**Background**

A university radio group wants its own small polyhedral satellite, riding as a secondary passenger into an orbit round the Sun. It will test amateur-band links from beyond the Moon and count radiation. We are a small firm building such craft to order, one a year, with no second unit to learn on.

**Goals**

- Feed an average load of 8 W at 0.9 to 1.1 AU, whichever way the craft points. It has no attitude control.
- Run that load for 24 hours without sunlight.
- Carry the customer's equipment: a radiation sensor (0.8 kg, 80 × 42 × 70 mm) that needs a view with no cells or metal in front, three 70 cm transmitters and one 2 m receiver (0.22 kg, 28 × 64 × 55 mm and 7.2 V each).
- Allow charging and testing with the craft closed.
- Hardware and assembly under €200,000, without the customer's equipment.

**Constraints**

- Mass: 20 kg at most. Centre of mass within 2 mm of the launch axis.
- Body: within 600 mm diameter and 550 mm above the launcher's mating plane. Antennas may reach 650 mm from the axis.
- The launcher grips a 239 mm lip with a 15° flank by a clamp band. Its adapter has a 215 mm spigot, 2.5 mm high, and one 6 mm key.
- Separation may be sensed only on three launcher pads, on a 300 mm circle at 120°, the first 30° from the key and all 48 mm beyond the mating plane.
- The craft stays off while attached; any one of three independent inhibits must be enough.
- Launch: 15 g in any direction, and a 2 g sine sweep from 5 to 100 Hz.
- Whatever projects below the body must bear a 200 N push by hand.

## Design

**Sun from every side**

With no attitude control, the worst attitude sizes the arrays. One side has to face the launcher and can't carry cells. On a cube that is fatal: with the sun square to the bare face, the other five give nothing. Hinged panels add mechanisms and still have an edge-on attitude. I want faces that lean, so that sun on the launcher's side still strikes some cells.

A truncated octahedron standing on a hexagon does this. The top and bottom hexagons stay free for antennas and launcher, and one square stays bare for the sensor. That leaves five squares and six hexagons. Eight triple-junction cells of 2.35 V make a string of 18.8 V and 0.44 A. A square takes one string and a hexagon two: 17 strings, 136 cells. The worst attitude I find lies about 35° off the launch axis, toward a hexagon beside the bare square. There the cosines add up to 2.34 strings, or 1.03 A. At 1.1 AU that is 1.03/1.21 = 0.85 A, about 16 W before converter losses, hot cells and the shadows of whatever projects.

The squares fix the size. Four rows of cells on their carrier measure 159.3 mm, and the 5 mm fold at the end hexagon takes 2.6 mm, so with its cells centred a square needs 164.5 mm. The edge is 165 mm, which puts opposite hexagons 404 mm apart.

For 24 hours at 8 W I need 192 Wh. The radios want 7.2 V, so two lithium-ion cells go in series. Sixteen 18650 cells of 3.1 Ah hold 179 Wh, too little. A five by five grid with its middle left out for a lead gives 24 cells and 268 Wh.

**A soft skin over a stiff stack**

Flat panels would mean fourteen pieces and 36 edges to join. Carbon laminate would be stiffer, but needs a mould and an autoclave for one set a year. The cost aim decides for 2.5 mm PPSU sheet, formed hot. The seam zigzags along the solid's edges, so every face of a half leans inward and the half lifts straight off its tool. Both halves use the same tool. Nine bent PPSU straps behind the seam centre the halves and are welded to both.

PPSU is far too soft to hang equipment on, so the skin carries only arrays, their leads and the doors. The equipment stands on an aluminium 6061 frame: a 12 mm base plate, two 8 mm decks and six columns of 16 mm hexagon bar. At 15 g the decks carry 2.0 and 2.6 kg, or 294 and 383 N. Sideways, each of the six lowest posts takes 677/6 = 113 N. Over half its 132 mm that is 7.4 N·m, or about 18 MPa on the bored hexagon, against 275 at yield, which leaves ample room for the frame's own mass.

The plates are 238 mm across flats and the shell's lower opening is 242 mm, so the welded shell lowers over the finished stack with 2 mm to spare on each side of the plates, and 1 mm round the plunger guides. At the top, three arms reach from the top posts under the shell's rim. Shims of 0.5 to 3.5 mm take up a shell that is 1.5 mm low or high, so no screw strains it.

Battery and sensor stand on the base plate, with power and main units above them and communication unit and radios on top. The battery sits 8 mm off centre to balance the rest: 2.5 kg × 8 mm over 16 kg moves the craft's centre of mass by 1.25 mm. Laminate spacers keep its heat in.

At one craft a year, nearly everything else is milled from plate, turned from bar or cut by laser. The bottom cover (4 mm) and two doors (3 mm) are phenolic laminate. The top cover is 4 mm aluminium, because the antennas need an earth plane.

**Held by the band, off until it leaves**

The separation ring is 7075-T6, 52 mm high, with the lip, centring step and keyway that the launcher asks for. At the 20 kg limit, 15 g gives 2,940 N. Acting 206 mm above the ring's upper face, that is 606 N·m. Twelve M5 on a 225 mm circle see 4 × 606/(12 × 0.225) = 900 N at the worst place, which is light for an M5 that yields at 3,000 N or more. Two dowels, 175° apart instead of opposite, let the ring go on one way only, so the plungers meet their pads.

Each of three stainless plungers slides 12 mm in a hard-anodised guide. A spring pushes it out with 23 N, rising to 42 N when fully in. Fully out, the tips stand 58 mm beyond the mating plane, so a pad at 48 mm pushes them in 10 mm. A cross pin runs in the guide's slot, whose ends are the stops, and presses a microswitch only when the plunger is out. The button is free after 3.4 mm, so the pad leaves 6.6 mm in hand.

A 200 N push sideways at the tip acts 110 mm below the guide's mouth: 22 N·m, or 69 MPa in the 14.85 mm land. A 10 mm rod would see 225 MPa, close to yield for 303. The plunger's inner end presses on the bore with nearly 500 N, too much to leave to the guide's two M3 in a laminate cover, so the guide's top is stayed to a frame post.

One switch parts the battery and holds off the converter and chargers. The other two part the bus from battery and arrays. A plug fitted last arms the battery.

**A half-metre blade in the launch**

A quarter wave is 172 mm at 437 MHz and 513 mm at 146 MHz. Upright, the long antenna would put the craft near 1 m high against a limit of 550 mm. Deploying it means a mechanism that works once, unwatched. So all four are fixed blades lying just above the top cover.

The short ones are 3 mm strips of 7075, screwed into aluminium sleeves. The long one is milled in one piece with its sleeve, so no hole or joint lies where it bends most. It thins from 6 mm at the root to 1.5 mm at the tip and is 8 mm high. I take its resonance as 14 N at mid-length, 232 mm from the root: 3.25 N·m on 48 mm³, or 68 MPa, about a seventh of yield. With its blend's notch effect that is some 95 MPa, against about 160 for bare metal in fatigue. Anodising lowers that, so the root must be left bare or proved by a fatigue test. Its two screws stand 18 mm apart and share the sideways moment as a couple of 190 N; the short sleeves' 8 mm spacing would make that 430 N.

The sleeves stand on insulating PPSU feet. Their screws carry the signal to matching boards under the cover, through brass plates that spread the clamp.

**Wiring, assembly and service**

Cells, switches, D-sub and SMA connectors, heater and screws are bought from stock, which serves the cost aim. Harness bundles run in notches in the decks' edges, clear of the descending shell. The fixed arrays' leads are tied inside the skin, and coaxial leads under the top cover.

The fixed arrays are bonded and plugged while the shell is empty. Ring, bottom cover and base plate are bolted together, and the stack is built up and plugged level by level. Then come the shell, the arms with their shims, and the top cover. The radios' leads are plugged through the upper door. The arrays' harness and, last, the battery are plugged through the lower one. An umbilical socket in the bottom cover charges and tests the closed craft. The battery is built in for one flight; changing it means taking off the shell and both decks.

**Check against the brief**

- 8 W in any attitude: met on paper, with 16 W from the arrays at the worst attitude and 1.1 AU. Shadows, hot cells and converter losses are to be tested.
- 24 hours in the dark: to be tested. The rated capacity gives 268/8 = 33 hours, but the chargers stop short of it at 8.1 V, and cold takes more. If the heater's 4 W comes on top, 268/12 = 22 hours misses; its duty must be worked out first.
- Equipment: met for space and view. All five items have their places, and the sensor faces the bare square. The radios' 7.2 V isn't shown: the bus gives 8.2 V in the sun, which the customer must confirm, or they need a regulator.
- Charging and testing when closed: met, by the umbilical.
- Mass: met. The working figure is 16 kg; a first sum of the pieces comes nearer 17 kg, against 20. To be weighed.
- Centre of mass: estimated 0.8 mm off the axis, to be measured. Nine posts have a thread for trim weights.
- Body: met, about 510 mm diameter and 476 mm above the mating plane, of 600 and 550.
- Antenna reach: met, 590 mm at rest and 596 mm swinging, of 650.
- Clamp band and pads: met by the drawn sizes. Adapter: fit not shown; step and keyway have no play on the 215 mm spigot and 6 mm key, and need tolerances.
- Inhibits: met, by three switches.
- 15 g: met by the sums above for posts, ring bolts and long blade; the bolts' clamp through the laminate cover is to be worked out, and the whole craft is to be tested.
- Sine sweep: to be tested. The long blade's first modes, estimated at 25 and 40 Hz, lie inside the band. Its tip may swing some 40 mm. The launcher must be asked for that room; without it, the blade needs a tie-down.
- 200 N push: met by the plunger itself, at 69 MPa against 240, and by the ring, which bears 2,940 N. The stayed guide, the arming plug and the umbilical socket are to be worked out and tested.
- Cost: not costed, so not shown; quotes must be summed before release. The formed skin on one tool, the fixed antennas and the stock parts serve it.

One more weak spot: a face that stays dark at 1.1 AU may reach −70 °C, 5 K below the rating of the array connectors. Before the thermal vacuum test, it needs a connector rated for that cold, or a warmer face.

design.py (build123d, millimetres) builds the pieces and their assembly, and ends with product, the parts list, where each made piece names the folder of its shop programs. Its other words: bodies: what moves as one, the first standing still; joins: how the copies of a body hold; joints: a tree, each at 0 in the pose drawn; stops: copies that meet at the end of a range; followers: pushed along until they touch; springs: their two ends; cables: drawn only; order: each copy with the way it comes from, and how far; show: about six seconds of the product at work; stands: false if it is held, hung or bolted down; mounted: what a wall, door or bench holds; spins: how it spins; yearly: how many are made in a year; spec: the ratings, loads, sizes and flows of such a product. Part 1 of 3:

FILE: design.py
"""Polyhedral deep-space probe: a truncated octahedron with body-mounted cells, four blade antennas and a clamp-band ring."""

import math
from functools import cache

from build123d import *


UP = (Align.CENTER, Align.CENTER, Align.MIN)
DOWN = (Align.CENTER, Align.CENTER, Align.MAX)
PITCH = {2: 0.4, 3: 0.5, 4: 0.7, 5: 0.8, 6: 1, 8: 1.25}
CLEARANCE = {3: 3.4, 4: 4.5, 5: 5.5, 6: 6.6, 8: 8.5}
SINK = 2.24  # ISO 10642: the head's diameter over the thread's

TO_HEXAGON = 202
EDGE = TO_HEXAGON * 2 / math.sqrt(6)
TO_SQUARE = EDGE * math.sqrt(2)
WALL = 2.5
EDGE_RADIUS = 5  # the sheet is drawn over rounded edges
SEAM_STEP = TO_HEXAGON / 3  # the seam zigzags along the edges, this far above and below the centre
SEAM_RUN = EDGE / math.sqrt(12)
SEAM_RADIUS = 5.5
LAP, LAP_RADIUS = (130, 18, 2), 5
SQUARE_BEND, HEXAGON_BEND = (math.degrees(math.acos(c)) for c in (math.sqrt(1 / 3), 1 / 3))  # from a hexagon to the next face
OPENING, OPENING_RADIUS = 242, 12  # across flats, under each cover
LEAD_HOLE = 25  # behind each array
TIE_MOUNT, LEAD_TIE, TRUNK_TIE = (12.5, 12.5, 3.5), 35, 60  # one beside each lead hole, two on each hexagon's equator
TIE_SLOT, TIE_SLOT_Z = (3, 1.2), 1.2
UPPER_DOOR, LOWER_DOOR, BARE_SQUARE = 180, 300, 120  # azimuths on a half, from its square at -y; the doors balance the sensor

COVER, COVER_RADIUS = 284, 3
END_COVER_T, SIDE_COVER_T = 4, 3
CORNER_CIRCLE = 150  # the top cover's six flush screws
HOIST_CIRCLE, HOIST_THREAD = 134, 6  # two holes in the top cover let lifting eyes into the frame
SCREW_LINE, SCREW_SPAN = 130, 84  # flush screws of the other covers
STRIP = (100, 10, 4)
RIM_SIDES = (0, 60, 120, 180, 240, 300)
DOOR_SIDES = (60, 120, 240, 300)  # the array covers a door's other two sides
VENT, VENT_PITCH = 12, 64  # one through each pocket of the base plate, 20 mm2 a litre of shell

# Solar arrays
CELL, CELL_CROP = (70, 39, 0.4), 5
CELL_TAB, CELL_LAND, CELL_LAND_AT = (5, 1.2, 0.1), 1.8, (33.9, 18.4)  # a tab leaves each cropped corner, for a land clear of the cell's back
CARRIER_T, CARRIER_MARGIN, BOND_LINE = 0.8, 0.6, 0.18
ARRAY_SOCKET, ARRAY_SOCKET_FLOOR, ARRAY_LATCH = (6.3, 4.9, 5.4), 2, (0.7, 2.5)  # Harwin Gecko G125, six ways at 1.25
ARRAY_PLUG, ARRAY_PLUG_KEY, ARRAY_PLUG_GRIP = (4.3, 3.2, 5.3), (1.2, 0.8), 0.03
SQUARE_PITCH = (75, 39.7)
HEXAGON_PITCH = (73, 44.5)
WING_X, WING_PITCH = 95, 75

# Separation ring: mates with the clamp band of a 239 mm class launcher adapter
RING_H, LIP_D, BARREL_D = 52, 239, 225
LIP_H, LIP_FLANK = 3.5, 15
LIP_BLEND = 2
CENTRING, KEYWAY, KEYWAY_ANGLE = (215, 2.5), (6, 111), 30  # for the adapter's spigot and its key, which brings the plungers onto their pads
RING_FLANGE_H, RING_BORE, FLANGE_BORE = 15, 211, 205
BOLT_CIRCLE, BOLT_THREAD = 225, 10.5
BOLT_SEAT = (9.5, 5.2)
DOWEL_D, DOWEL_L, DOWEL_DEPTH, PRESS, DOWEL_PLAY = 4, 20, 8, 0.01, 0.1
DOWEL_ANGLES = (30, 205)  # not opposite, so that the ring and its keyway go on one way only

# Separation plungers
PLUNGER_D, PLUNGER_OUT, PLUNGER_CIRCLE = 15, 110, 150
PLUNGER_ANGLES = (0, 120, 240)
PLUNGER_PLAY, PLUNGER_IN, PLUNGER_LAND, STROKE = 0.15, 42, 60, 12  # the land is coated with PTFE, the bore hard anodised
SPRING_D, SPRING_WIRE, SPRING_COILS, SPRING_FITTED, SPRING_FREE = 13, 1.3, 10, 34, 49  # 23 N out, 42 N in
SPRING_PILOT = (9, 5)
GUIDE_H, GUIDE_NOSE, GUIDE_BACK, GUIDE_FLANK, GUIDE_CORNER = 80, 10, 14, 65, 4
GUIDE_PILOT, GUIDE_REAMED, GUIDE_SEAT_D, GUIDE_VENT = (18, 3.5), 58, 14.5, 3
GUIDE_SCREWS, GUIDE_THREAD = [(-9, -10.5), (-9, 10.5)], 7.5
GUIDE_LUG, STAY_D, STAY_HOLE = (10, 14), 10, 6  # the lug on the guide's roof is stayed to the frame post behind it
PIN_Z, PIN_L, PIN_END, PIN_PLAY, SLOT_W = 33, 28, 7, 0.03, 4.2
SWITCH, SWITCH_HOLES, SWITCH_HOLE_Z, SWITCH_THREAD = (6.4, 19.8, 9.5), (-2, 7.5), 2.9, 4.3  # V4 microswitch, DIN 41635 form B
BUTTON, BUTTON_FREE, BUTTON_PRESSED = (2.5, 2.5, 6.5), 11.7, 8.3  # above the holes: it trips at 10.1 to 10.9 and bottoms at 7.9
ARMING_CIRCLE, ARMING_ANGLE, ARMING_D, ARMING_NOTCH = 148, 60, 12, 19
UMBILICAL_ANGLE, UMBILICAL_L = 300, 10.5  # on the same circle, ending flush with its nut

# Inner frame
PLATE, PLATE_RADIUS, BASE_T, DECK_T = 238, 14, 12, 8
POCKET_RADIUS = 5.5
BASE_POCKETS = dict(radius=104, xs=(-46, 46), ys=(-45, 45), rib=10, floor=3)
LOWER_POCKETS = dict(radius=96, xs=(-36, 36), ys=(-24, 24), rib=8, floor=2)
UPPER_POCKETS = dict(radius=96, xs=(-36, 36), ys=(-83, -9, 24), rib=8, floor=2)
POST_CIRCLE, POST_HEX, POST_L = 118, 16, 132
POST_FLATS, POST_FLAT_H = 15.6, 2.5  # milled at a frame post's foot
POST_SEAT, POST_SEAT_RADIUS, POST_SINK = (POST_FLATS + 0.1, 21), 3, 2  # in the base plate: it holds a post by its two milled flats
ARM_T, ARM_BAR = 6, 10
SHIM_D, SHIM_GRIP, SHIM_T = 14, 8, 2  # under an arm, on each top post: fitted from 0.5 to 3.5, for a shell that is up to 1.5 low or high
TOP_POST_L = 2 * TO_HEXAGON - WALL - ARM_T - SHIM_T - BASE_T + POST_SINK - 2 * (POST_L + DECK_T)
SPIGOT_D, SPIGOT_L, SPIGOT_PLAY, SPIGOT_SEAT = 12, 2.5, 0.1, 3
POST_THREAD, TOP_THREAD, STUD_L = 20, 12, 35
CABLE_NOTCH, NOTCH_MOUTH = (36, 10), 3  # keeps the harness inside the opening that the shell is lowered by
LACING_HOLE, LACING_LINE, LACING_SPAN = 3, 104, 16

# Battery: 24 cells, two in series and twelve in parallel
CAN_D, CAN_H, CAN_PITCH, CAN_HOLE = 18.4, 65, 20.5, 18.8
PACK, PACK_RADIUS, HOLDER_T, HOLDER_Z = 116, 3, 8, (12, 58)
PILLAR_AT, PILLAR_D, PILLAR_END_D, PILLAR_HOLE, PILLAR_TOP, PILLAR_THREAD = 52, 10, 8, 8.2, 76, 12
CASE, CASE_EARS, CASE_RADIUS, CASE_BASE_T, CASE_LID_T = 132, 164, 4, 6, 5
CASE_INSIDE, CASE_WALL, GROOVE_DEPTH, GROOVE_PLAY, GROOVE_RELIEF = 117, 4, 2, 0.15, 3.2
WALL_PLAY = 0.4  # off a wall's length and height, so that the lid bears on the pillars
CASE_FEET, CASE_VENT = (74, 45), 4
SHEET_T, STRAP_T, STRAP_HALF, STRAP_LAP, STRAP_RADIUS = 0.5, 0.3, 48, 7, 5
TAP_HOLE, LEAD_AT = 6, 41
HEATER, HEATER_LEADS, HEATER_LEAD_Y = (60, 60, 0.3), (-20, -12, -4, 4, 12, 20), -26
THERMAL_SPACER = (12, 3)
BATTERY_SOCKET = (0, 38)
BATTERY_X = -8  # brings the probe's centre of mass onto the ring's axis

# Control units
TRAY, TRAY_RADIUS, TRAY_FLOOR, LEDGE_Z = (160, 88), 4, 4, 10
TRAY_ROOM, TRAY_WELL, LID_T = (140, 80), (140, 58), 3
BOARD, BOARD_RADIUS, BOARD_T, BOARD_ROOM = (138, 78), 5, 1.6, 6.8
TRAY_H = LEDGE_Z + BOARD_T + BOARD_ROOM
BOARD_SCREWS = [(x, y) for y in (-34, 34) for x in (-62, 0, 62)]
LID_SCREWS, UNIT_SCREWS, UNIT_Y = (75, 37), (75, 22), 46
BOARD_THREAD, LID_THREAD, BOARD_HOLE, WIRE_HOLE = 5.5, 8, 3.2, 1.25
SOCKET_Y, SOCKET_X = 18, {25: -39, 15: 11, 9: 50}
# D-sub shells B, A and E to IEC 60807-3: jack screw spacing and shell width by the number of ways
DSUB = {25: (47.04, 38.4), 15: (33.32, 24.7), 9: (24.99, 16.3)}
DSUB_BODY_H, DSUB_MATED, DSUB_HOOD, WINDOW_W = 6.3, 6.2, 22, 11

# Radios and radiation sensor
RADIO, RADIO_X, RADIO_FEET, RADIO_SOCKET_Y, RADIO_JACK_Y = (28, 64, 55), (54, 18, -18, -54), 37, -10, 22
SENSOR, SENSOR_Y, SENSOR_FEET = (80, 42, 70), -91, (46, 5)
FOOT_T = 5

# Antennas: quarter-wave blades on edge, each rooted in a metal sleeve that stands on an insulating foot
SLEEVE = (30, 12, 12)  # with its foot
INSULATOR_T, INSULATOR_RIB = 2, (10, 1)
BLADE_H, BLADE_Z = 8, INSULATOR_T + INSULATOR_RIB[1]
BLADE_T, BLADE_PLAY = 3, 0.1  # the short blades
LONG_ROOT_T, LONG_TIP_T, LONG_BLEND = 6, 1.5, 2  # it thins from root to tip, and is one piece with its sleeve
SHORT_BLADE, LONG_BLADE = 176, 494
SLEEVES = [(-28, 76, 121), (67, 36, 29), (-69, -33, 207), (102, -44, -57)]  # x, y and heading; the last has the long blade
BLADE_ROOT, BLADE_SCREWS = 0.5, (3.8, 11)
FEED_SCREWS, FEED_THREAD, FEED_BUSH = [(-11.5, 0), (-3.5, 0)], 7.2, 6  # they hold the sleeve down and carry the signal
LONG_FEED_SCREWS = [(-9, 0), (9, 0)]  # far apart, against the long blade's moment
FEED_PLATE_W, FEED_PLATE_T = 11, 1.5  # spreads the screws' force to where the cover backs the board
FEED_WASHER, FEED_WASHER_H = (3.2, 7, 0.6), 0.65  # DIN 6796 conical spring washer, 0.85 high when free: 1.1 kN as fitted
FEED_BOARD_W, FEED_BOARD_REAR, FEED_BOARD_NOSE, FEED_X = 18, -40, 7, -32  # matching board under the cover, and its jack
FEED_BOARD_RADIUS, FEED_NOTCH_PLAY = 2, 2  # the shell's rim is notched round the long blade's board
SMA_D, SMA_PITCH = 6.35, 0.706  # SMA coupling thread 1/4-36

# Coaxial leads of RG316, each tied to the top cover beside both of its plugs
COAX_D, COAX_TIE, COAX_TIE_HEAD = 2.5, (2.5, 1), 4
FEED_TIE, RADIO_TIE = 43, 59  # from a jack's axis
# For each antenna: its radio, the headings of the plugs at feed and radio, and the turn between the ties as x, y and heading
COAX_LEADS = [
    (3, 170, 110, [(-75, 50, 240)]),
    (2, 300, 340, [(61, -40, 230)]),
    (1, 250, 230, [(-54, -80, 320), (-34, -80, 25)]),
    (0, 250, 230, [(63, -70, 215), (31, -91, 215), (12, -89, 135)]),
]

# Heights in the probe, from the plungers' tips
SHELL_Z = PLUNGER_OUT + END_COVER_T
CENTRE_Z = SHELL_Z + TO_HEXAGON
TOP_Z = CENTRE_Z + TO_HEXAGON
LEVEL_Z = [SHELL_Z + BASE_T + k * (POST_L + DECK_T) - POST_SINK * bool(k) for k in range(3)]
STACK_TURN = 60  # turns the sensor to the bare square, and the battery's plug and the power unit to the lower door
# Heights and lengths at a plunger guide
SWITCH_Z = PIN_Z - DOWEL_D / 2 - BUTTON_PRESSED - SWITCH_HOLE_Z
BUTTON_TRAVEL = round(BUTTON_FREE - BUTTON_PRESSED, 1)
STAY_Z = GUIDE_H + GUIDE_LUG[1] / 2
STAY_THREAD_Z = STAY_Z - BASE_T + POST_SINK
STAY_L = PLUNGER_CIRCLE - GUIDE_BACK - POST_CIRCLE - POST_HEX / 2
# Heights in the battery
CAN_Z = CASE_BASE_T + SHEET_T + STRAP_T
CASE_LID_Z = PILLAR_TOP + BOARD_T + BOARD_ROOM
CASE_WALL_H = CASE_LID_Z - CASE_BASE_T + 2 * GROOVE_DEPTH - WALL_PLAY


def turned(point, angle):
    a = math.radians(angle)
    return (point[0] * math.cos(a) - point[1] * math.sin(a), point[0] * math.sin(a) + point[1] * math.cos(a))


def four(x, y):
    return [(-x, -y), (x, -y), (x, y), (-x, y)]


def rim_screws(sides):
    return [turned((s * SCREW_SPAN / 2, SCREW_LINE), a) for a in sides for s in (-1, 1)]


POSTS = [turned((POST_CIRCLE, 0), a) for a in RIM_SIDES]
CORNERS = [turned((CORNER_CIRCLE, 0), a) for a in RIM_SIDES]
RING_BOLTS = [turned((BOLT_CIRCLE / 2, 0), 15 + 30 * k) for k in range(12)]
DOWELS = [turned((BOLT_CIRCLE / 2, 0), a) for a in DOWEL_ANGLES]
VENTS = [(i * VENT_PITCH, j * VENT_PITCH) for j in (-1, 0, 1) for i in (-1, 0, 1)]
LACING = [turned((s * LACING_SPAN / 2, LACING_LINE), a) for a in RIM_SIDES for s in (-1, 1)]
GUIDES = [turned((PLUNGER_CIRCLE, 0), a) for a in PLUNGER_ANGLES]
GUIDE_FIXINGS = [turned((PLUNGER_CIRCLE + x, y), a) for a in PLUNGER_ANGLES for x, y in GUIDE_SCREWS]
ARMING, UMBILICAL = (turned((ARMING_CIRCLE, 0), a) for a in (ARMING_ANGLE, UMBILICAL_ANGLE))
HOISTS = [(s * HOIST_CIRCLE, 0) for s in (-1, 1)]
ARM_POSTS, ARM_HOISTS, ARM_CORNERS = ([turned((r, 0), a) for a in (-30, 30)] for r in (POST_CIRCLE, HOIST_CIRCLE, CORNER_CIRCLE))
BATTERY_FIXINGS = [(BATTERY_X + x, y) for x, y in four(*CASE_FEET)]
SENSOR_FIXINGS = [(s * SENSOR_FEET[0], SENSOR_Y + SENSOR_FEET[1]) for s in (-1, 1)]
UNIT_FIXINGS = [(x, UNIT_Y + y) for x, y in four(*UNIT_SCREWS)]
RADIO_FIXINGS = [(x, -UNIT_Y + s * RADIO_FEET) for x in RADIO_X for s in (-1, 1)]
LOWER_DECK_FIXINGS = UNIT_FIXINGS + [turned(p, 180) for p in UNIT_FIXINGS]
UPPER_DECK_FIXINGS = UNIT_FIXINGS + RADIO_FIXINGS
PILLARS = four(PILLAR_AT, PILLAR_AT)
CANS = [(i * CAN_PITCH, j * CAN_PITCH) for j in range(-2, 3) for i in range(-2, 3) if i or j]
PACK_LEADS = [(0, -LEAD_AT), (0, 0), (-LEAD_AT, LEAD_AT)]  # minus, middle and plus
SLEEVE_SCREWS = 3 * [FEED_SCREWS] + [LONG_FEED_SCREWS]
FEED_HOLES = [(x + turned(p, a)[0], y + turned(p, a)[1]) for (x, y, a), screws in zip(SLEEVES, SLEEVE_SCREWS) for p in screws]

# Cells as x, y and turn, eight to a string, in the order in which they are in series
SQUARE_CELLS = [(s * SQUARE_PITCH[0] / 2, s * (k - 1.5) * SQUARE_PITCH[1], 0) for s in (-1, 1) for k in range(4)]
COLUMNS = [(s * HEXAGON_PITCH[0] / 2, s * (k - 2.5) * HEXAGON_PITCH[1], 0) for s in (-1, 1) for k in range(6)]
HEXAGON_CELLS = COLUMNS[:6] + [(s * WING_X, (0.5 - k) * WING_PITCH, 90) for s in (-1, 1) for k in range(2)] + COLUMNS[6:]


def core(d):
    return round(d - PITCH[d] + 0.01, 1)


def core_depth(d, thread):
    """A blind hole is drilled three pitches deeper than its thread."""
    return thread + 3 * PITCH[d]


def tapped(d, thread):
    Hole(d / 2, thread)
    Hole(core(d) / 2, core_depth(d, thread))


def countersunk(d, depth):
    CounterSinkHole(CLEARANCE[d] / 2, SINK * d / 2, depth, counter_sink_angle=90)


def underside(z, points):
    return Locations([Pos(x, y, z) * Rot(180, 0, 0) for x, y in points])


def topside(z, points):
    return Locations([Pos(x, y, z) for x, y in points])


def hexagon(across, radius):
    with BuildSketch() as sketch:
        RegularPolygon(across / 2, 6, major_radius=False)
        fillet(sketch.vertices(), radius)
    return sketch.sketch


# ---------------------------------------------------------------- shell and covers


def facet(azimuth, inset=0):
    """The middle of a side face of a half, z outward: squares at 0, 120 and 240 degrees, hexagons between."""
    distance, rise = (TO_SQUARE, math.sqrt(1 / 3)) if azimuth % 120 == 0 else (TO_HEXAGON, 1 / 3)
    return Rot(0, 0, azimuth) * Rot(math.degrees(math.acos(rise)), 0, 0) * Pos(0, 0, distance - inset)


def dome(inset, bottom):
    """The seven faces of a half, run on down to the height bottom."""
    with BuildPart() as part:
        with Locations((0, 0, bottom)):
            Box(6 * EDGE, 6 * EDGE, TO_HEXAGON - inset - bottom, align=UP)
        for azimuth in RIM_SIDES:
            split(bisect_by=Plane(facet(azimuth, inset)), keep=Keep.BOTTOM)
        fillet([e for e in part.edges() if e.center().Z > bottom + 1], EDGE_RADIUS - inset)
    return part.part


def seam_waste():
    """What is trimmed off below the seam, on both sides of one square."""
    reach, floor, start, length = 200, -SEAM_STEP - 20, 175, 185
    radial = turned((0, -1), 30)
    with BuildPart() as part:
        with BuildSketch(Plane(Vector(radial) * start, x_dir=turned(radial, 90), z_dir=radial)) as profile:
            Polygon((-reach, floor), (reach, floor), (reach, -SEAM_STEP), (SEAM_RUN, -SEAM_STEP), (-SEAM_RUN, SEAM_STEP), (-reach, SEAM_STEP), align=None)
            fillet([v for v in profile.vertices() if abs(v.X) < reach - 1], SEAM_RADIUS)
        extrude(amount=length)
        mirror(about=Plane.YZ)
    return part.part


@cache
def shell_blank():
    skirt = -SEAM_STEP - 5
    outside, inside, waste = dome(0, skirt), dome(WALL, skirt - 1), seam_waste()
    with BuildPart() as part:
        add(outside)
        add(inside, mode=Mode.SUBTRACT)
        for azimuth in (0, 120, 240):
            add(waste, rotation=(0, 0, azimuth), mode=Mode.SUBTRACT)
    return part.part


def lead_faces(door, bare=None):
    return [a for a in RIM_SIDES if a not in (door, bare)]


def shell_half(end_opening, end_screws, end_screw, door, bare=None):
    blank, door_opening = shell_blank(), hexagon(OPENING, OPENING_RADIUS)
    with BuildPart() as part:
        add(blank)
        for place, opening, screws, d in ((Pos(0, 0, TO_HEXAGON), end_opening, end_screws, end_screw), (facet(door), door_opening, rim_screws(DOOR_SIDES), 3)):
            with BuildSketch(Plane(place).offset(1)):
                add(opening)
            extrude(amount=-WALL - 4, mode=Mode.SUBTRACT)
            with Locations([place * Pos(p) for p in screws]):
                Hole(CLEARANCE[d] / 2, WALL + 1)
        with Locations([facet(a) for a in lead_faces(door, bare)]):
            Hole(LEAD_HOLE / 2, WALL + 1)
    return part.part


def guide_outline(grow=0):
    """A plunger guide in plan: its round nose fits into a corner of the shell, its flat back carries the switch."""
    flank, nose, back = math.radians(GUIDE_FLANK), GUIDE_NOSE + grow, GUIDE_BACK + grow
    half = (nose + back * math.cos(flank)) / math.sin(flank)
    with BuildSketch() as sketch:
        Polygon((nose / math.cos(flank), 0), (-back, half), (-back, -half), align=None)
        fillet(sketch.vertices().sort_by(Axis.X)[-1], nose)
        fillet(sketch.vertices().group_by(Axis.X)[0], GUIDE_CORNER + grow)
    return sketch.sketch


def bottom_opening():
    """The lower half's opening, notched for the plunger guides, their switches and the two sockets. That half is used upside down."""
    opening, notch = hexagon(OPENING, OPENING_RADIUS), guide_outline(1)
    with BuildSketch() as sketch:
        add(opening)
        with PolarLocations(PLUNGER_CIRCLE, len(PLUNGER_ANGLES), -STACK_TURN):
            add(notch)
            with Locations((-GUIDE_BACK - SWITCH[0], 0)):
                Rectangle(20, SWITCH[1] + 9)
        with Locations([Rot(0, 0, -STACK_TURN - a) for a in (ARMING_ANGLE, UMBILICAL_ANGLE)]):
            SlotCenterPoint((ARMING_CIRCLE - ARMING_NOTCH, 0), (ARMING_CIRCLE, 0), ARMING_NOTCH)
    return sketch.sketch


def top_opening():
    """The upper half's opening, notched for the long blade's feed board."""
    opening, (x, y, heading) = hexagon(OPENING, OPENING_RADIUS), SLEEVES[-1]
    middle, length = feed_board_span(LONG_FEED_SCREWS)
    with BuildSketch() as sketch:
        add(opening)
        with Locations(Pos(x, y) * Rot(0, 0, heading) * Pos(middle, 0)):
            RectangleRounded(length + 2 * FEED_NOTCH_PLAY, FEED_BOARD_W + 2 * FEED_NOTCH_PLAY, FEED_BOARD_RADIUS + FEED_NOTCH_PLAY)
    return sketch.sketch


def make_upper_shell():
    return shell_half(top_opening(), CORNERS, 4, UPPER_DOOR)


def make_lower_shell():
    return shell_half(bottom_opening(), rim_screws(RIM_SIDES), 3, LOWER_DOOR, BARE_SQUARE)


def lap_strap(bend):
    """Lies inside an edge of the shell, half on each side of the seam: it centres the upper half on the lower, and carries the load across."""
    length, leg, thickness = LAP
    with BuildPart() as part:
        with BuildSketch(Plane.YZ):
            with BuildLine():
                FilletPolyline((-leg, 0), (0, 0), turned((leg, 0), bend), radius=LAP_RADIUS)
                offset(amount=thickness, side=Side.LEFT)
            make_face()
        extrude(amount=length / 2, both=True)
    return part.part


def make_seam_strap():
    return lap_strap(SQUARE_BEND)


def make_flank_strap():
    return lap_strap(HEXAGON_BEND)


def make_tie_mount():
    with BuildPart() as part:
        Box(*TIE_MOUNT, align=UP)
        with Locations((0, 0, TIE_SLOT_Z)):
            Box(TIE_SLOT[0], TIE_MOUNT[1], TIE_SLOT[1], align=UP, mode=Mode.SUBTRACT)
    return part.part


def make_top_cover():
    """Bare underneath and in its countersinks: the feed boards bear on it, and the corner screws earth it to the frame."""
    with BuildPart() as part:
        extrude(hexagon(COVER, COVER_RADIUS), END_COVER_T)
        with topside(END_COVER_T, CORNERS):
            countersunk(4, END_COVER_T)
        with Locations(HOISTS):
            Hole(CLEARANCE[HOIST_THREAD] / 2)
        with Locations(FEED_HOLES):
            Hole(FEED_BUSH / 2)
    return part.part


def make_bottom_cover():
    with BuildPart() as part:
        extrude(hexagon(COVER, COVER_RADIUS), END_COVER_T)
        with underside(0, rim_screws(RIM_SIDES) + GUIDE_FIXINGS):
            countersunk(3, END_COVER_T)
        for points, d in ((RING_BOLTS, CLEARANCE[5]), (DOWELS, DOWEL_D + 2 * DOWEL_PLAY), (VENTS, VENT), (GUIDES, GUIDE_PILOT[0]), ([ARMING, UMBILICAL], ARMING_D + 0.2)):
            with Locations(points):
                Hole(d / 2)
    return part.part


def make_side_cover():
    with BuildPart() as part:
        extrude(hexagon(COVER, COVER_RADIUS), SIDE_COVER_T)
        with topside(SIDE_COVER_T, rim_screws(DOOR_SIDES)):
            countersunk(3, SIDE_COVER_T)
        Hole(LEAD_HOLE / 2)
    return part.part


def make_nut_strip():
    with BuildPart() as part:
        with BuildSketch():
            RectangleRounded(*STRIP[:2], 2)
            with GridLocations(SCREW_SPAN, 0, 2, 1):
                Circle(3 / 2, mode=Mode.SUBTRACT)
        extrude(amount=STRIP[2])
    return part.part


# ---------------------------------------------------------------- solar arrays


def carrier(cells):
    """A board that reaches just past its cells: one rectangle round those that lie, one round those that stand."""
    with BuildPart() as part:
        with BuildSketch() as sketch:
            for turn in {c[2] for c in cells}:
                size = CELL[1::-1] if turn else CELL[:2]
                Rectangle(*(2 * max(c[k] for c in cells if c[2] == turn) + size[k] + 2 * CARRIER_MARGIN for k in (0, 1)))
            fillet(sketch.vertices(), 1)
        extrude(amount=CARRIER_T)
    return part.part


def make_square_carrier():
    return carrier(SQUARE_CELLS)


def make_hexagon_carrier():
    return carrier(HEXAGON_CELLS)


def make_solar_cell():
    """The tab at -x comes from its back and is plus, the tab at +x from its face."""
    with BuildPart() as part:
        Box(*CELL, align=UP)
        chamfer(part.edges().filter_by(Axis.Z).group_by(Axis.Y)[-1], CELL_CROP)
        with Locations([Pos(s * (CELL[0] - CELL_CROP) / 2, (CELL[1] - CELL_CROP) / 2) * Rot(0, 0, s * 45) for s in (-1, 1)]):
            Box(*CELL_TAB, align=UP)
    return part.part


def make_array_socket():
    """Top-entry header with a latch at each end, hanging from the carrier's back."""
    length, _, height = ARRAY_SOCKET
    with BuildPart() as part:
        Box(*ARRAY_SOCKET, align=DOWN)
        with GridLocations(length + ARRAY_LATCH[0], 0, 2, 1):
            Box(*ARRAY_LATCH, height, align=DOWN)
        with Locations((0, 0, -ARRAY_SOCKET_FLOOR)):
            Box(ARRAY_PLUG[0] - ARRAY_PLUG_GRIP, ARRAY_PLUG[1], height, align=DOWN, mode=Mode.SUBTRACT)
            with Locations((0, ARRAY_PLUG[1] / 2, 0)):
                Box(*(size + 0.1 for size in ARRAY_PLUG_KEY), height, align=DOWN, mode=Mode.SUBTRACT)
    return part.part


def make_array_plug():
    with BuildPart() as part:
        Box(*ARRAY_PLUG, align=DOWN)
        with Locations((0, ARRAY_PLUG[1] / 2, 0)):
            Box(*ARRAY_PLUG_KEY, ARRAY_PLUG[2], align=DOWN)
    return part.part


# ---------------------------------------------------------------- ring and plungers


def keyway():
    width, end = KEYWAY
    with BuildSketch() as sketch:
        SlotCenterPoint(turned((end - width, 0), KEYWAY_ANGLE), turned((end, 0), KEYWAY_ANGLE), width)
    return sketch.sketch


def make_separation_ring():
    lip, barrel, under = LIP_D / 2, BARREL_D / 2, RING_H - RING_FLANGE_H
    centring, step = CENTRING[0] / 2, CENTRING[1]
    root = LIP_H + (lip - barrel) * math.tan(math.radians(LIP_FLANK))
    with BuildPart() as part:
        with BuildSketch(Plane.XZ) as profile:
            Polygon((centring, 0), (lip, 0), (lip, LIP_H), (barrel, root), (barrel, under), (lip, under), (lip, RING_H), (FLANGE_BORE / 2, RING_H), (FLANGE_BORE / 2, under), (RING_BORE / 2, under), (RING_BORE / 2, step), (centring, step), align=None)
            chamfer([v for v in profile.vertices() if v.Y < 1 or v.Y > RING_H - 1], 0.5)
            fillet(profile.vertices().sort_by_distance((barrel, root))[0], LIP_BLEND)
        revolve(axis=Axis.Z)
        extrude(keyway(), step, mode=Mode.SUBTRACT)
        with topside(RING_H, RING_BOLTS):
            tapped(5, BOLT_THREAD)
        with topside(RING_H, DOWELS):
            Hole((DOWEL_D - PRESS) / 2, DOWEL_DEPTH)
            Hole((DOWEL_D - 0.2) / 2, DOWEL_DEPTH + 1.5)
    return part.part


def make_plunger():
    shoulder = SHELL_Z + PLUNGER_IN
    with BuildPart() as part:
        Cylinder(PLUNGER_D / 2, shoulder - PLUNGER_LAND, align=UP)
        Cylinder((PLUNGER_D - PLUNGER_PLAY) / 2, shoulder, align=UP)
        Cylinder(SPRING_PILOT[0] / 2, shoulder + SPRING_PILOT[1], align=UP)
        rims = part.edges().filter_by(GeomType.CIRCLE).group_by(Axis.Z)
        chamfer(rims[0] + rims[-1] + [rims[-2].sort_by(SortBy.RADIUS)[-1]], 0.5)
        with Locations(Plane.YZ * Pos(0, SHELL_Z + PIN_Z)):
            Hole((DOWEL_D + PIN_PLAY) / 2, PLUNGER_D)
    return part.part


def make_plunger_guide():
    """The slot's ends stop the plunger's cross pin both ways."""
    pilot_d, pilot_h = GUIDE_PILOT
    back = Plane((-GUIDE_BACK, 0, 0), x_dir=(0, -1, 0), z_dir=(-1, 0, 0))
    with BuildPart() as part:
        extrude(guide_outline(), GUIDE_H + GUIDE_LUG[1])
        with Locations((GUIDE_LUG[0] - GUIDE_BACK, 0, GUIDE_H)):
            Box(GUIDE_H, GUIDE_H, GUIDE_H, align=(Align.MIN, Align.CENTER, Align.MIN), mode=Mode.SUBTRACT)
        with Locations(back * Pos(0, STAY_Z)):
            Hole(STAY_HOLE / 2)
        Cylinder((pilot_d - 0.1) / 2, pilot_h, align=DOWN)
        with Locations((0, 0, -pilot_h)):
            Cylinder(PLUNGER_D / 2, pilot_h + GUIDE_REAMED, align=UP, mode=Mode.SUBTRACT)
        chamfer(part.edges().group_by(Axis.Z)[0], 0.4)
        Cylinder(GUIDE_SEAT_D / 2, PLUNGER_IN + SPRING_FITTED, align=UP, mode=Mode.SUBTRACT)
        Hole(GUIDE_VENT / 2)
        with underside(0, GUIDE_SCREWS):
            tapped(3, GUIDE_THREAD)
        with BuildSketch(back):
            with Locations((0, PIN_Z + STROKE / 2)):
                SlotOverall(STROKE + DOWEL_D, SLOT_W, rotation=90)
        extrude(amount=-GUIDE_BACK, mode=Mode.SUBTRACT)
        with Locations([back * Pos(-y, SWITCH_Z + SWITCH_HOLE_Z) for y in SWITCH_HOLES]):
            tapped(2, SWITCH_THREAD)
    return part.part


def make_guide_stay():
    return sleeve_spacer(STAY_D, 5, STAY_L)


def make_plunger_spring():
    with BuildPart() as part:
        Cylinder(SPRING_D / 2, SPRING_FITTED, align=UP)
        Hole(SPRING_D / 2 - SPRING_WIRE)
    return part.part


BUTTON_Z = PIN_Z - DOWEL_D / 2 - BUTTON[2]
SWITCH_MID = sum(SWITCH_HOLES) / 2
SWITCH_LUGS = COMMON, NORMALLY_OPEN, NORMALLY_CLOSED = [SWITCH_MID - 8, SWITCH_MID, SWITCH_MID + 8]


def make_switch_body():
    with BuildPart() as part:
        with Locations((0, SWITCH_MID)):
            Box(*SWITCH, align=UP)
        with Locations([(0, y) for y in SWITCH_LUGS]):
            Box(2, 0.5, 3.3, align=DOWN)
        with Locations((0, 0, BUTTON_Z - SWITCH_Z - 0.4)):
            Box(BUTTON[0] + 0.1, BUTTON[1] + 0.1, BUTTON[2], align=UP, mode=Mode.SUBTRACT)
        with Locations([Plane.YZ * Pos(y, SWITCH_HOLE_Z) for y in SWITCH_HOLES]):
            Hole(2.35 / 2)
    return part.part


def make_switch_button():
    with BuildPart() as part:
        Box(*BUTTON, align=UP)
    return part.part


def make_arming_socket():
    with BuildPart() as part:
        Cylinder(8, 3, align=UP)
        Cylinder(5.5, 10, align=UP)
        with GridLocations(0, 5, 1, 2):
            Cylinder(1, 14, align=UP)
        Cylinder(ARMING_D / 2, 20, align=DOWN)
    return part.part


def make_umbilical_socket():
    # The ground cable charges the battery, reads its banks, powers the bus and reaches the controllers
    with BuildPart() as part:
        Cylinder(8, 3, align=UP)
        Cylinder(5.5, 10, align=UP)
        Cylinder(ARMING_D / 2, UMBILICAL_L, align=DOWN)
        with underside(-UMBILICAL_L, [(0, 0)]):
            Hole(8 / 2, 5)
    return part.part


def make_arming_plug():
    with BuildPart() as part:
        Cylinder(7.5, 18, align=DOWN)
        chamfer(part.edges().group_by(Axis.Z)[0], 1)
        Hole(ARMING_D / 2, 8)
    return part.part


# ---------------------------------------------------------------- inner frame


def pockets(radius, xs, ys, rib, floor):
    """The lightening pockets under a plate: a round field, crossed by the ribs that carry the equipment's screws."""
    with BuildSketch() as field:
        Circle(radius)
        with Locations([(x, 0) for x in xs]):
            Rectangle(rib, 2 * radius, mode=Mode.SUBTRACT)
        with Locations([(0, y) for y in ys]):
            Rectangle(2 * radius, rib, mode=Mode.SUBTRACT)
    cells = [f for f in field.faces() if min(f.bounding_box().size.X, f.bounding_box().size.Y) > 4 * POCKET_RADIUS]
    return Sketch([f.fillet_2d(POCKET_RADIUS, f.vertices()) for f in cells])


def post_seats():
    with BuildSketch() as sketch:
        with PolarLocations(POST_CIRCLE, len(POSTS)):
            RectangleRounded(*POST_SEAT, POST_SEAT_RADIUS)
    return sketch.sketch


def make_base_plate():
    with BuildPart() as part:
        extrude(hexagon(PLATE, PLATE_RADIUS), BASE_T)
        extrude(pockets(**BASE_POCKETS), BASE_T - BASE_POCKETS["floor"], dir=(0, 0, 1), mode=Mode.SUBTRACT)
        with underside(0, POSTS):
            countersunk(8, BASE_T)
        with BuildSketch(Plane.XY.offset(BASE_T)):
            add(post_seats())
        extrude(amount=-POST_SINK, mode=Mode.SUBTRACT)
        with topside(BASE_T - POST_SINK, POSTS):
            Hole(SPIGOT_D / 2, SPIGOT_SEAT)
        with topside(BASE_T, RING_BOLTS):
            CounterBoreHole(CLEARANCE[5] / 2, BOLT_SEAT[0] / 2, BOLT_SEAT[1], BASE_T)
        for points, d in ((DOWELS, DOWEL_D + DOWEL_PLAY), (VENTS, VENT), (BATTERY_FIXINGS, 5), (SENSOR_FIXINGS, 4)):
            with Locations(points):
                Hole(d / 2)
    return part.part


def deck_outline():
    plate = hexagon(PLATE, PLATE_RADIUS)
    with BuildSketch() as sketch:
        add(plate)
        with PolarLocations(PLATE / 2, 6, 30):
            RectangleRounded(2 * CABLE_NOTCH[1], CABLE_NOTCH[0], POCKET_RADIUS, mode=Mode.SUBTRACT)
        fillet([v for v in sketch.vertices() if abs(math.hypot(v.X, v.Y) - math.hypot(PLATE / 2, CABLE_NOTCH[0] / 2)) < 0.1], NOTCH_MOUTH)
    return sketch.sketch


def deck(field, fixings):
    with BuildPart() as part:
        extrude(deck_outline(), DECK_T)
        extrude(pockets(**field), DECK_T - field["floor"], dir=(0, 0, 1), mode=Mode.SUBTRACT)
        for points, d in ((POSTS, SPIGOT_D), (fixings, 4), (LACING, LACING_HOLE)):
            with Locations(points):
                Hole(d / 2)
    return part.part


def make_lower_deck():
    return deck(LOWER_POCKETS, LOWER_DECK_FIXINGS)


def make_upper_deck():
    return deck(UPPER_POCKETS, UPPER_DECK_FIXINGS)


def post(length, top_spigot, top_d, top_thread):
    with BuildPart() as part:
        with BuildSketch():
            RegularPolygon(POST_HEX / 2, 6, major_radius=False)
        extrude(amount=length)
        with Locations((0, 0, -SPIGOT_L)):
            Cylinder((SPIGOT_D - SPIGOT_PLAY) / 2, SPIGOT_L + length + top_spigot, align=UP)
        rims = part.edges().filter_by(GeomType.CIRCLE).group_by(Axis.Z)
        chamfer(rims[0] + rims[-1] if top_spigot else rims[0], 0.4)
        with underside(-SPIGOT_L, [(0, 0)]):
            tapped(8, POST_THREAD)
        with topside(length + top_spigot, [(0, 0)]):
            tapped(top_d, top_thread)
    return part.part


def make_frame_post():
    """The cross thread takes the stay of a plunger guide; on the other nine posts it is the seat for trim weights."""
    blank = post(POST_L, SPIGOT_L, 8, POST_THREAD)
    with BuildPart() as part:
        add(blank)
        with Locations(Plane.XZ * Pos(0, STAY_THREAD_Z)):
            Hole(5 / 2)
        with BuildSketch():
            with GridLocations(0, POST_FLATS + POST_HEX, 1, 2):
                Rectangle(POST_HEX, POST_HEX)
        extrude(amount=POST_FLAT_H, mode=Mode.SUBTRACT)
    return part.part


def make_top_post():
    return post(TOP_POST_L, 0, 4, TOP_THREAD)


def make_post_shim():
    """One or two from a set fill the gap that is gauged over a post, to 0.1; the screw goes through them, and their inner end is the grip."""
    with BuildPart() as part:
        with BuildSketch():
            with Locations((-SHIM_GRIP / 2, 0)):
                SlotCenterToCenter(SHIM_GRIP, SHIM_D)
            Circle(CLEARANCE[4] / 2, mode=Mode.SUBTRACT)
        extrude(amount=SHIM_T)
    return part.part


def make_post_arm():
    """Spans two top posts, which set its direction, and reaches from each under the shell's rim, where a corner screw clamps cover and rim to it."""
    with BuildPart() as part:
        with BuildSketch() as sketch:
            with Locations((ARM_POSTS[0][0], 0)):
                Rectangle(ARM_BAR, POST_CIRCLE)
            with PolarLocations((POST_CIRCLE + CORNER_CIRCLE) / 2, 2, -30, 120):
                SlotCenterToCenter(CORNER_CIRCLE - POST_CIRCLE, POST_HEX)
            fillet([v for v in sketch.vertices() if abs(abs(v.X - ARM_POSTS[0][0]) - ARM_BAR / 2) < 0.01], 3)
            for points, d in ((ARM_CORNERS, 4), (ARM_HOISTS, HOIST_THREAD)):
                with Locations(points):
                    Circle(d / 2, mode=Mode.SUBTRACT)
        extrude(amount=ARM_T)
        with topside(ARM_T, ARM_POSTS):
            countersunk(4, ARM_T)
    return part.part


# ---------------------------------------------------------------- battery


def wall_groove():
    inner, outer = CASE_INSIDE - 2 * GROOVE_PLAY, CASE_INSIDE + 2 * (CASE_WALL + GROOVE_PLAY)
    with BuildSketch() as sketch:
        Rectangle(outer, outer)
        Rectangle(inner, inner, mode=Mode.SUBTRACT)
        with GridLocations(outer - 1, outer - 1, 2, 2):
            Circle(GROOVE_RELIEF / 2)
    return sketch.sketch


def window(ways):
    with BuildSketch() as sketch:
        RectangleRounded(DSUB[ways][0] + 7, WINDOW_W, 3)
    return sketch.sketch


def make_battery_base():
    groove = wall_groove()
    with BuildPart() as part:
        with BuildSketch():
            RectangleRounded(CASE_EARS, CASE, CASE_RADIUS)
            with Locations(four(*CASE_FEET)):
                Circle(CLEARANCE[5] / 2, mode=Mode.SUBTRACT)
        extrude(amount=CASE_BASE_T)
        with BuildSketch(Plane.XY.offset(CASE_BASE_T)):
            add(groove)
        extrude(amount=-GROOVE_DEPTH, mode=Mode.SUBTRACT)
        with underside(0, PILLARS):
            countersunk(4, CASE_BASE_T)
    return part.part


def make_battery_lid():
    opening = window(15)
    with BuildPart() as part:
        with BuildSketch():
            RectangleRounded(CASE, CASE, CASE_RADIUS)
            Circle(CASE_VENT / 2, mode=Mode.SUBTRACT)
            with Locations(BATTERY_SOCKET):
                add(opening, mode=Mode.SUBTRACT)
        extrude(amount=CASE_LID_T)
        extrude(wall_groove(), GROOVE_DEPTH, dir=(0, 0, 1), mode=Mode.SUBTRACT)
        with topside(CASE_LID_T, PILLARS):
            countersunk(4, CASE_LID_T)
    return part.part


def make_battery_wall():
    """Four alike, each lapping the end of the next."""
    with BuildPart() as part:
        Box(CASE_INSIDE + CASE_WALL - WALL_PLAY, CASE_WALL_H, CASE_WALL, align=UP)
    return part.part


def make_battery_pillar():
    length, low, high = PILLAR_TOP - CASE_BASE_T, HOLDER_Z[0] + HOLDER_T - CASE_BASE_T, HOLDER_Z[1] - CASE_BASE_T
    with BuildPart() as part:
        Cylinder(PILLAR_END_D / 2, length, align=UP)
        chamfer(part.edges().filter_by(GeomType.CIRCLE), 0.4)
        with Locations((0, 0, low)):
            Cylinder(PILLAR_D / 2, high - low, align=UP)
        with underside(0, [(0, 0)]):
            tapped(4, PILLAR_THREAD)
        with topside(length, [(0, 0)]):
            tapped(4, PILLAR_THREAD)
    return part.part


def sleeve_spacer(outside, screw, length):
    with BuildPart() as part:
        Cylinder(outside / 2, length, align=UP)
        Hole(CLEARANCE[screw] / 2)
    return part.part


def make_lid_spacer():
    return sleeve_spacer(PILLAR_END_D, 4, BOARD_ROOM)


def make_thermal_spacer():
    return sleeve_spacer(THERMAL_SPACER[0], 5, THERMAL_SPACER[1])


def pack_plate(thickness, *holes):
    with BuildPart() as part:
        with BuildSketch():
            RectangleRounded(PACK, PACK, PACK_RADIUS)
            for points, d in holes:
                with Locations(points):
                    Circle(d / 2, mode=Mode.SUBTRACT)
        extrude(amount=thickness)
    return part.part


def make_cell_holder():
    return pack_plate(HOLDER_T, (CANS, CAN_HOLE), (PILLARS, PILLAR_HOLE), ([(0, 0)], TAP_HOLE))


def make_insulating_sheet():
    return pack_plate(SHEET_T, (PILLARS, PILLAR_HOLE), (PACK_LEADS, TAP_HOLE))


def make_floor_sheet():
    """Unpierced wherever the series strap lies over the base."""
    return pack_plate(SHEET_T, (PILLARS, PILLAR_HOLE))


def board_locks(ways, x, y):
    return [(x + s * DSUB[ways][0] / 2, y) for s in (-1, 1)]


def make_battery_board():
    leads = PACK_LEADS + [(x, HEATER_LEAD_Y) for x in HEATER_LEADS]
    return pack_plate(BOARD_T, (PILLARS, 4.3), (board_locks(15, *BATTERY_SOCKET), BOARD_HOLE), (leads, WIRE_HOLE))


def strap(*corners):
    with BuildPart() as part:
        with BuildSketch() as sketch:
            Polygon(*corners, align=None)
            fillet(sketch.vertices(), STRAP_RADIUS)
        extrude(amount=STRAP_T)
    return part.part


def make_series_strap():
    """Joins the plus ends of one bank of twelve to the minus ends of the other."""
    return strap(*four(STRAP_HALF, STRAP_HALF))


def make_bank_strap():
    """Covers two rows and half of the middle row."""
    inner = CAN_PITCH - STRAP_LAP
    return strap((-STRAP_HALF, inner), (inner, inner), (inner, -STRAP_LAP), (STRAP_HALF, -STRAP_LAP), (STRAP_HALF, STRAP_HALF), (-STRAP_HALF, STRAP_HALF))


def make_battery_cell():
    with BuildPart() as part:
        Cylinder(CAN_D / 2, CAN_H - 1.2, align=UP)
        chamfer(part.edges().filter_by(GeomType.CIRCLE), 0.4)
        Cylinder(3.3, CAN_H, align=UP)
    return part.part


def make_heater():
    with BuildPart() as part:
        Box(*HEATER, align=UP)
        Hole(TAP_HOLE / 2)
    return part.part


# ---------------------------------------------------------------- control units, radios and sensor


def make_unit_tray():
    """The board lies on two ledges, which earth it and lead its heat to the deck."""
    with BuildPart() as part:
        with BuildSketch():
            RectangleRounded(*TRAY, TRAY_RADIUS)
            with Locations(four(*UNIT_SCREWS)):
                Circle(CLEARANCE[4] / 2, mode=Mode.SUBTRACT)
        extrude(amount=TRAY_H)
        for size, floor in ((TRAY_ROOM, LEDGE_Z), (TRAY_WELL, TRAY_FLOOR)):
            with BuildSketch(Plane.XY.offset(floor)):
                RectangleRounded(*size, POCKET_RADIUS)
            extrude(amount=TRAY_H, mode=Mode.SUBTRACT)
        with topside(LEDGE_Z, BOARD_SCREWS):
            tapped(3, BOARD_THREAD)
        with topside(TRAY_H, four(*LID_SCREWS)):
            tapped(3, LID_THREAD)
    return part.part


def make_unit_lid():
    """The gaps round the sockets vent the box."""
    windows = {ways: window(ways) for ways in SOCKET_X}
    with BuildPart() as part:
        with BuildSketch():
            RectangleRounded(*TRAY, TRAY_RADIUS)
            with Locations(four(*UNIT_SCREWS)):
                Circle(CLEARANCE[4] / 2, mode=Mode.SUBTRACT)
            for ways, x in SOCKET_X.items():
                with Locations((x, SOCKET_Y)):
                    add(windows[ways], mode=Mode.SUBTRACT)
        extrude(amount=LID_T)
        with topside(LID_T, four(*LID_SCREWS)):
            countersunk(3, LID_T)
    return part.part

def make_unit_board():
    """The outline that the power, main and communication boards share."""
    with BuildPart() as part:
        with BuildSketch():
            RectangleRounded(*BOARD, BOARD_RADIUS)
            with Locations(BOARD_SCREWS + [p for ways, x in SOCKET_X.items() for p in board_locks(ways, x, SOCKET_Y)]):
                Circle(BOARD_HOLE / 2, mode=Mode.SUBTRACT)
        extrude(amount=BOARD_T)
    return part.part


def d_shell(ways, grow):
    with BuildSketch() as sketch:
        Trapezoid(DSUB[ways][1] + 2 * grow + 0.8, 7.9 + 2 * grow, 80)
        fillet(sketch.vertices(), 2 + grow)
    return sketch.sketch


@cache
def make_dsub_socket(ways):
    """Upright, with its flange's face at z = 0."""
    span = DSUB[ways][0]
    with BuildPart() as part:
        Box(span + 5.8, 12.5, DSUB_BODY_H, align=DOWN)
        extrude(d_shell(ways, 0), DSUB_MATED - 0.2)
        with GridLocations(span, 0, 2, 1):
            Cylinder(2.4, DSUB_MATED, align=UP)
        with topside(DSUB_MATED, [(-span / 2, 0), (span / 2, 0)]):
            Hole(3 / 2, 5)
    return part.part


@cache
def make_dsub_plug(ways):
    """As mated: its jack screws stand in the socket's posts."""
    span = DSUB[ways][0]
    with BuildPart() as part:
        with Locations((0, 0, DSUB_MATED)):
            Box(span + 5.8, 15, 8, align=UP)
            Box(span - 7, 15, DSUB_HOOD, align=UP)
        chamfer(part.edges().group_by(Axis.Z)[-1], 2)
        with GridLocations(span, 0, 2, 1):
            with Locations((0, 0, DSUB_MATED - 4)):
                Cylinder(3 / 2, 4, align=UP)
            with Locations((0, 0, DSUB_MATED)):
                Cylinder(2.5, 11, align=UP)
        extrude(Pos(0, 0, 0.7) * (d_shell(ways, 0.55) - d_shell(ways, 0.05)), DSUB_MATED - 0.7)
    return part.part


RADIO_SOCKET = Pos(0, RADIO_SOCKET_Y, RADIO[2] + 1) * Rot(0, 0, 90)
SENSOR_SOCKET = Pos(0, 0, SENSOR[2] + 1)
JACK_L, JACK_GRIP = 9.5, 5


def make_radio():
    socket = RADIO_SOCKET * make_dsub_socket(9)
    with BuildPart() as part:
        with BuildSketch():
            RectangleRounded(*RADIO[:2], 2)
        extrude(amount=RADIO[2])
        with BuildSketch():
            RectangleRounded(RADIO[0] - 8, 2 * RADIO_FEET + 10, 3)
            with GridLocations(0, 2 * RADIO_FEET, 1, 2):
                Circle(CLEARANCE[4] / 2, mode=Mode.SUBTRACT)
        extrude(amount=FOOT_T)
        add(socket)
        with Locations((0, RADIO_JACK_Y, RADIO[2])):
            Cylinder(SMA_D / 2, JACK_L, align=UP)
    return part.part


def make_radiation_sensor():
    """Its thin window looks along -y, at the bare square."""
    socket = SENSOR_SOCKET * make_dsub_socket(15)
    with BuildPart() as part:
        with BuildSketch():
            RectangleRounded(*SENSOR[:2], 3)
        extrude(amount=SENSOR[2])
        with BuildSketch():
            with Locations((0, SENSOR_FEET[1])):
                RectangleRounded(2 * SENSOR_FEET[0] + 11, 14, 3)
                with GridLocations(2 * SENSOR_FEET[0], 0, 2, 1):
                    Circle(CLEARANCE[4] / 2, mode=Mode.SUBTRACT)
        extrude(amount=FOOT_T)
        with BuildSketch(Plane.XZ.offset(SENSOR[1] / 2)):
            with Locations((0, 44)):
                Circle(20)
                Circle(15, mode=Mode.SUBTRACT)
        extrude(amount=5)
        add(socket)
    return part.part


# ---------------------------------------------------------------- antennas

BLADE_AXIS, SLOT_T = BLADE_Z + BLADE_H / 2, BLADE_T + BLADE_PLAY
SLOT_END = BLADE_ROOT - SLOT_T / 2
INSULATOR_BUSH = (FEED_BUSH - 0.1, END_COVER_T - 0.2)


def make_antenna_sleeve():
    """The blade lies in a slot from below, under a roof; two screws, threaded into the blade, draw it against the near cheek."""
    length, width, height = SLEEVE
    with BuildPart() as part:
        with Locations((0, 0, INSULATOR_T)):
            Box(length, width, height - INSULATOR_T, align=UP)
        with BuildSketch():
            with Locations((length / 2, BLADE_PLAY / 2)):
                SlotOverall(length - 2 * SLOT_END, SLOT_T)
        extrude(amount=BLADE_Z + BLADE_H, mode=Mode.SUBTRACT)
        with underside(INSULATOR_T, FEED_SCREWS):
            tapped(3, FEED_THREAD)
        with Locations([Plane.XZ.offset(width / 2) * Pos(x, BLADE_AXIS) for x in BLADE_SCREWS]):
            countersunk(3, width * 3 / 4)
    return part.part


def insulator_rib():
    with BuildSketch() as sketch:
        with Locations(((SLEEVE[0] - INSULATOR_RIB[0]) / 2 - 1, BLADE_PLAY / 2)):
            SlotOverall(INSULATOR_RIB[0], BLADE_T)
    return sketch.sketch


def foot(screws):
    """Its two bushes stand in the cover."""
    bush_d, bush_l = INSULATOR_BUSH
    with BuildPart() as part:
        Box(*SLEEVE[:2], INSULATOR_T, align=UP)
        with Locations(screws):
            Cylinder(bush_d / 2, bush_l, align=DOWN)
            Hole(BOARD_HOLE / 2)
    return part.part


def make_antenna_foot():
    """Its rib keys the sleeve and closes the slot under the blade."""
    blank = foot(FEED_SCREWS)
    with BuildPart() as part:
        add(blank)
        extrude(insulator_rib(), BLADE_Z)
    return part.part


def make_long_blade_foot():
    return foot(LONG_FEED_SCREWS)


def make_short_blade():
    with BuildPart() as part:
        with BuildSketch() as sketch:
            Rectangle(SHORT_BLADE, BLADE_H, align=(Align.MIN, Align.CENTER))
            fillet(sketch.vertices().group_by(Axis.X)[-1], 1)
            with Locations([(x - BLADE_ROOT, 0) for x in BLADE_SCREWS]):
                Circle(3 / 2, mode=Mode.SUBTRACT)
        extrude(amount=BLADE_T)
    return part.part


def long_blade_plan():
    """Sleeve and blade from above, before the blends."""
    mouth, cheek = SLEEVE[0] / 2, SLEEVE[1] / 2
    side = [(-mouth, cheek), (mouth, cheek), (mouth, LONG_ROOT_T / 2), (BLADE_ROOT + LONG_BLADE, LONG_TIP_T / 2)]
    with BuildSketch() as sketch:
        Polygon(*((x, -y) for x, y in side), *side[::-1], align=None)
        fillet(sketch.vertices().group_by(Axis.X)[-1], 0.5)
    return sketch.sketch


def make_long_blade():
    """It grows out of its sleeve with a blend on all four sides, so that no hole or joint lies where it bends most."""
    plan, (length, width, height) = long_blade_plan(), SLEEVE
    with BuildPart() as part:
        with BuildSketch(Plane.XY.offset(INSULATOR_T)) as outline:
            add(plan)
            fillet(outline.vertices().sort_by_distance((length / 2, 0))[:2], LONG_BLEND)
        extrude(amount=height - INSULATOR_T)
        with BuildSketch(Plane.XZ):
            with Locations([((length + LONG_BLADE) / 2, BLADE_AXIS + s * BLADE_H) for s in (-1, 1)]):
                RectangleRounded(LONG_BLADE, BLADE_H, LONG_BLEND)
        extrude(amount=width, both=True, mode=Mode.SUBTRACT)
        with underside(INSULATOR_T, LONG_FEED_SCREWS):
            tapped(3, FEED_THREAD)
    return part.part


def feed_board_span(screws):
    """A matching board's middle, from that of its sleeve, and its length."""
    nose = screws[-1][0] + FEED_BOARD_NOSE
    return (FEED_BOARD_REAR + nose) / 2, nose - FEED_BOARD_REAR


def feed_board(screws):
    middle, length = feed_board_span(screws)
    with BuildPart() as part:
        with BuildSketch():
            RectangleRounded(length, FEED_BOARD_W, FEED_BOARD_RADIUS)
            with Locations([(x - middle, y) for x, y in screws]):
                Circle(BOARD_HOLE / 2, mode=Mode.SUBTRACT)
        extrude(amount=BOARD_T)
    return part.part


def make_transmit_feed_board():
    return feed_board(FEED_SCREWS)


def make_receive_feed_board():
    return feed_board(LONG_FEED_SCREWS)


def feed_plate(screws):
    """Lies on the board's signal land, which insulates it from the cover, and bridges the cover's holes: the board bears 17 MPa at most, and no shear."""
    (rear, _), (front, _) = screws
    with BuildPart() as part:
        with BuildSketch():
            SlotCenterPoint(((rear + front) / 2, 0), (front, 0), FEED_PLATE_W)
            with Locations(screws):
                Circle(BOARD_HOLE / 2, mode=Mode.SUBTRACT)
        extrude(amount=FEED_PLATE_T)
    return part.part


def make_short_feed_plate():
    return feed_plate(FEED_SCREWS)


def make_long_feed_plate():
    return feed_plate(LONG_FEED_SCREWS)


def make_feed_washer():
    """Its rim bears outside the cover's hole; it keeps the clamp while foot and board settle."""
    bore, outside, thickness = FEED_WASHER
    with BuildPart() as part:
        with BuildSketch(Plane.XZ):
            Polygon((outside / 2, 0), (outside / 2, thickness), (bore / 2, FEED_WASHER_H), (bore / 2, FEED_WASHER_H - thickness), align=None)
        revolve(axis=Axis.Z)
    return part.part


def make_feed_jack():
    with BuildPart() as part:
        Box(7, 7, 2, align=UP)
        Cylinder(SMA_D / 2, JACK_L, align=UP)
    return part.part


COAX_EXIT = (13, 0, 6.5)


def make_coax_plug():
    """Right-angled; its origin is the end of the jack that it is screwed onto."""
    with BuildPart() as part:
        with BuildSketch(Plane.XY.offset(-JACK_GRIP)):
            RegularPolygon(4, 6, major_radius=False)
        extrude(amount=JACK_GRIP + 3)
        Cylinder(SMA_D / 2, JACK_GRIP, align=DOWN, mode=Mode.SUBTRACT)
        Box(6, 6, COAX_EXIT[2] + 3, align=UP)
        with Locations(Plane.YZ * Pos(0, COAX_EXIT[2])):
            Cylinder(2.2, COAX_EXIT[0], align=UP)
    return part.part


def make_coax_tie():
    """As drawn tight, through its mount's slot and over the lead."""
    (width, thickness), half, top = COAX_TIE, TIE_MOUNT[1] / 2, TIE_MOUNT[2]
    side = [(half, TIE_SLOT_Z + TIE_SLOT[1]), (half, top), (COAX_D / 2, top + COAX_D)]
    with BuildSketch() as loop:
        Polygon(*side, *((-y, z) for y, z in side[::-1]), align=None)
    with BuildPart() as part:
        with BuildSketch(Plane.YZ):
            add(offset(loop.sketch, thickness, mode=Mode.PRIVATE))
            add(loop.sketch, mode=Mode.SUBTRACT)
        extrude(amount=width / 2, both=True)
        with Locations((0, half + COAX_TIE_HEAD / 2, top)):
            Box(COAX_TIE_HEAD, COAX_TIE_HEAD, COAX_TIE_HEAD)
    return part.part


# ---------------------------------------------------------------- standard parts

KEY = {2: 1.5, 3: 2.5, 4: 3, 5: 4}
SUNK_KEY = {3: 2, 4: 2.5, 8: 5}


def keyed(profile, top, key, depth):
    with BuildPart() as part:
        with BuildSketch(Plane.XZ):
            Polygon(*profile, align=None)
        revolve(axis=Axis.Z)
        with BuildSketch(Plane.XY.offset(top)):
            RegularPolygon(key / 2, 6, major_radius=False)
        extrude(amount=-depth, mode=Mode.SUBTRACT)
    return part.part


def tip(d, length):
    return [(0, -length), (0.38 * d, -length), (d / 2, 0.12 * d - length)]


@cache
def make_cap_screw(d, length):
    head = {2: 3.8, 3: 5.5, 4: 7, 5: 8.5}[d] / 2
    return keyed([*tip(d, length), (d / 2, 0), (head, 0), (head, 0.9 * d), (head - 0.1 * d, d), (0, d)], d, KEY[d], 0.55 * d)


@cache
def make_sunk_screw(d, length):
    return keyed([*tip(d, length), (d / 2, (1 - SINK) * d / 2), (SINK * d / 2, 0), (0, 0)], 0, SUNK_KEY[d], 0.44 * d)


def make_post_stud():
    with BuildPart() as part:
        Cylinder(8 / 2, STUD_L, align=DOWN)
        chamfer(part.edges().filter_by(GeomType.CIRCLE), 0.6)
    return part.part


@cache
def make_dowel(length):
    with BuildPart() as part:
        Cylinder(DOWEL_D / 2, length, align=UP)
        chamfer(part.edges().filter_by(GeomType.CIRCLE), 0.4)
    return part.part


def make_arming_nut():
    with BuildPart() as part:
        with BuildSketch():
            RegularPolygon(9, 6, major_radius=False)
            Circle(ARMING_D / 2, mode=Mode.SUBTRACT)
        extrude(amount=6)
    return part.part


# ---------------------------------------------------------------- places

FLIP = Rot(180, 0, 0)
STACK = Rot(0, 0, STACK_TURN)
UPPER = Pos(0, 0, CENTRE_Z)
LOWER = UPPER * FLIP
END = Pos(0, 0, TO_HEXAGON)
DOORS = [UPPER * facet(UPPER_DOOR), LOWER * facet(LOWER_DOOR)]
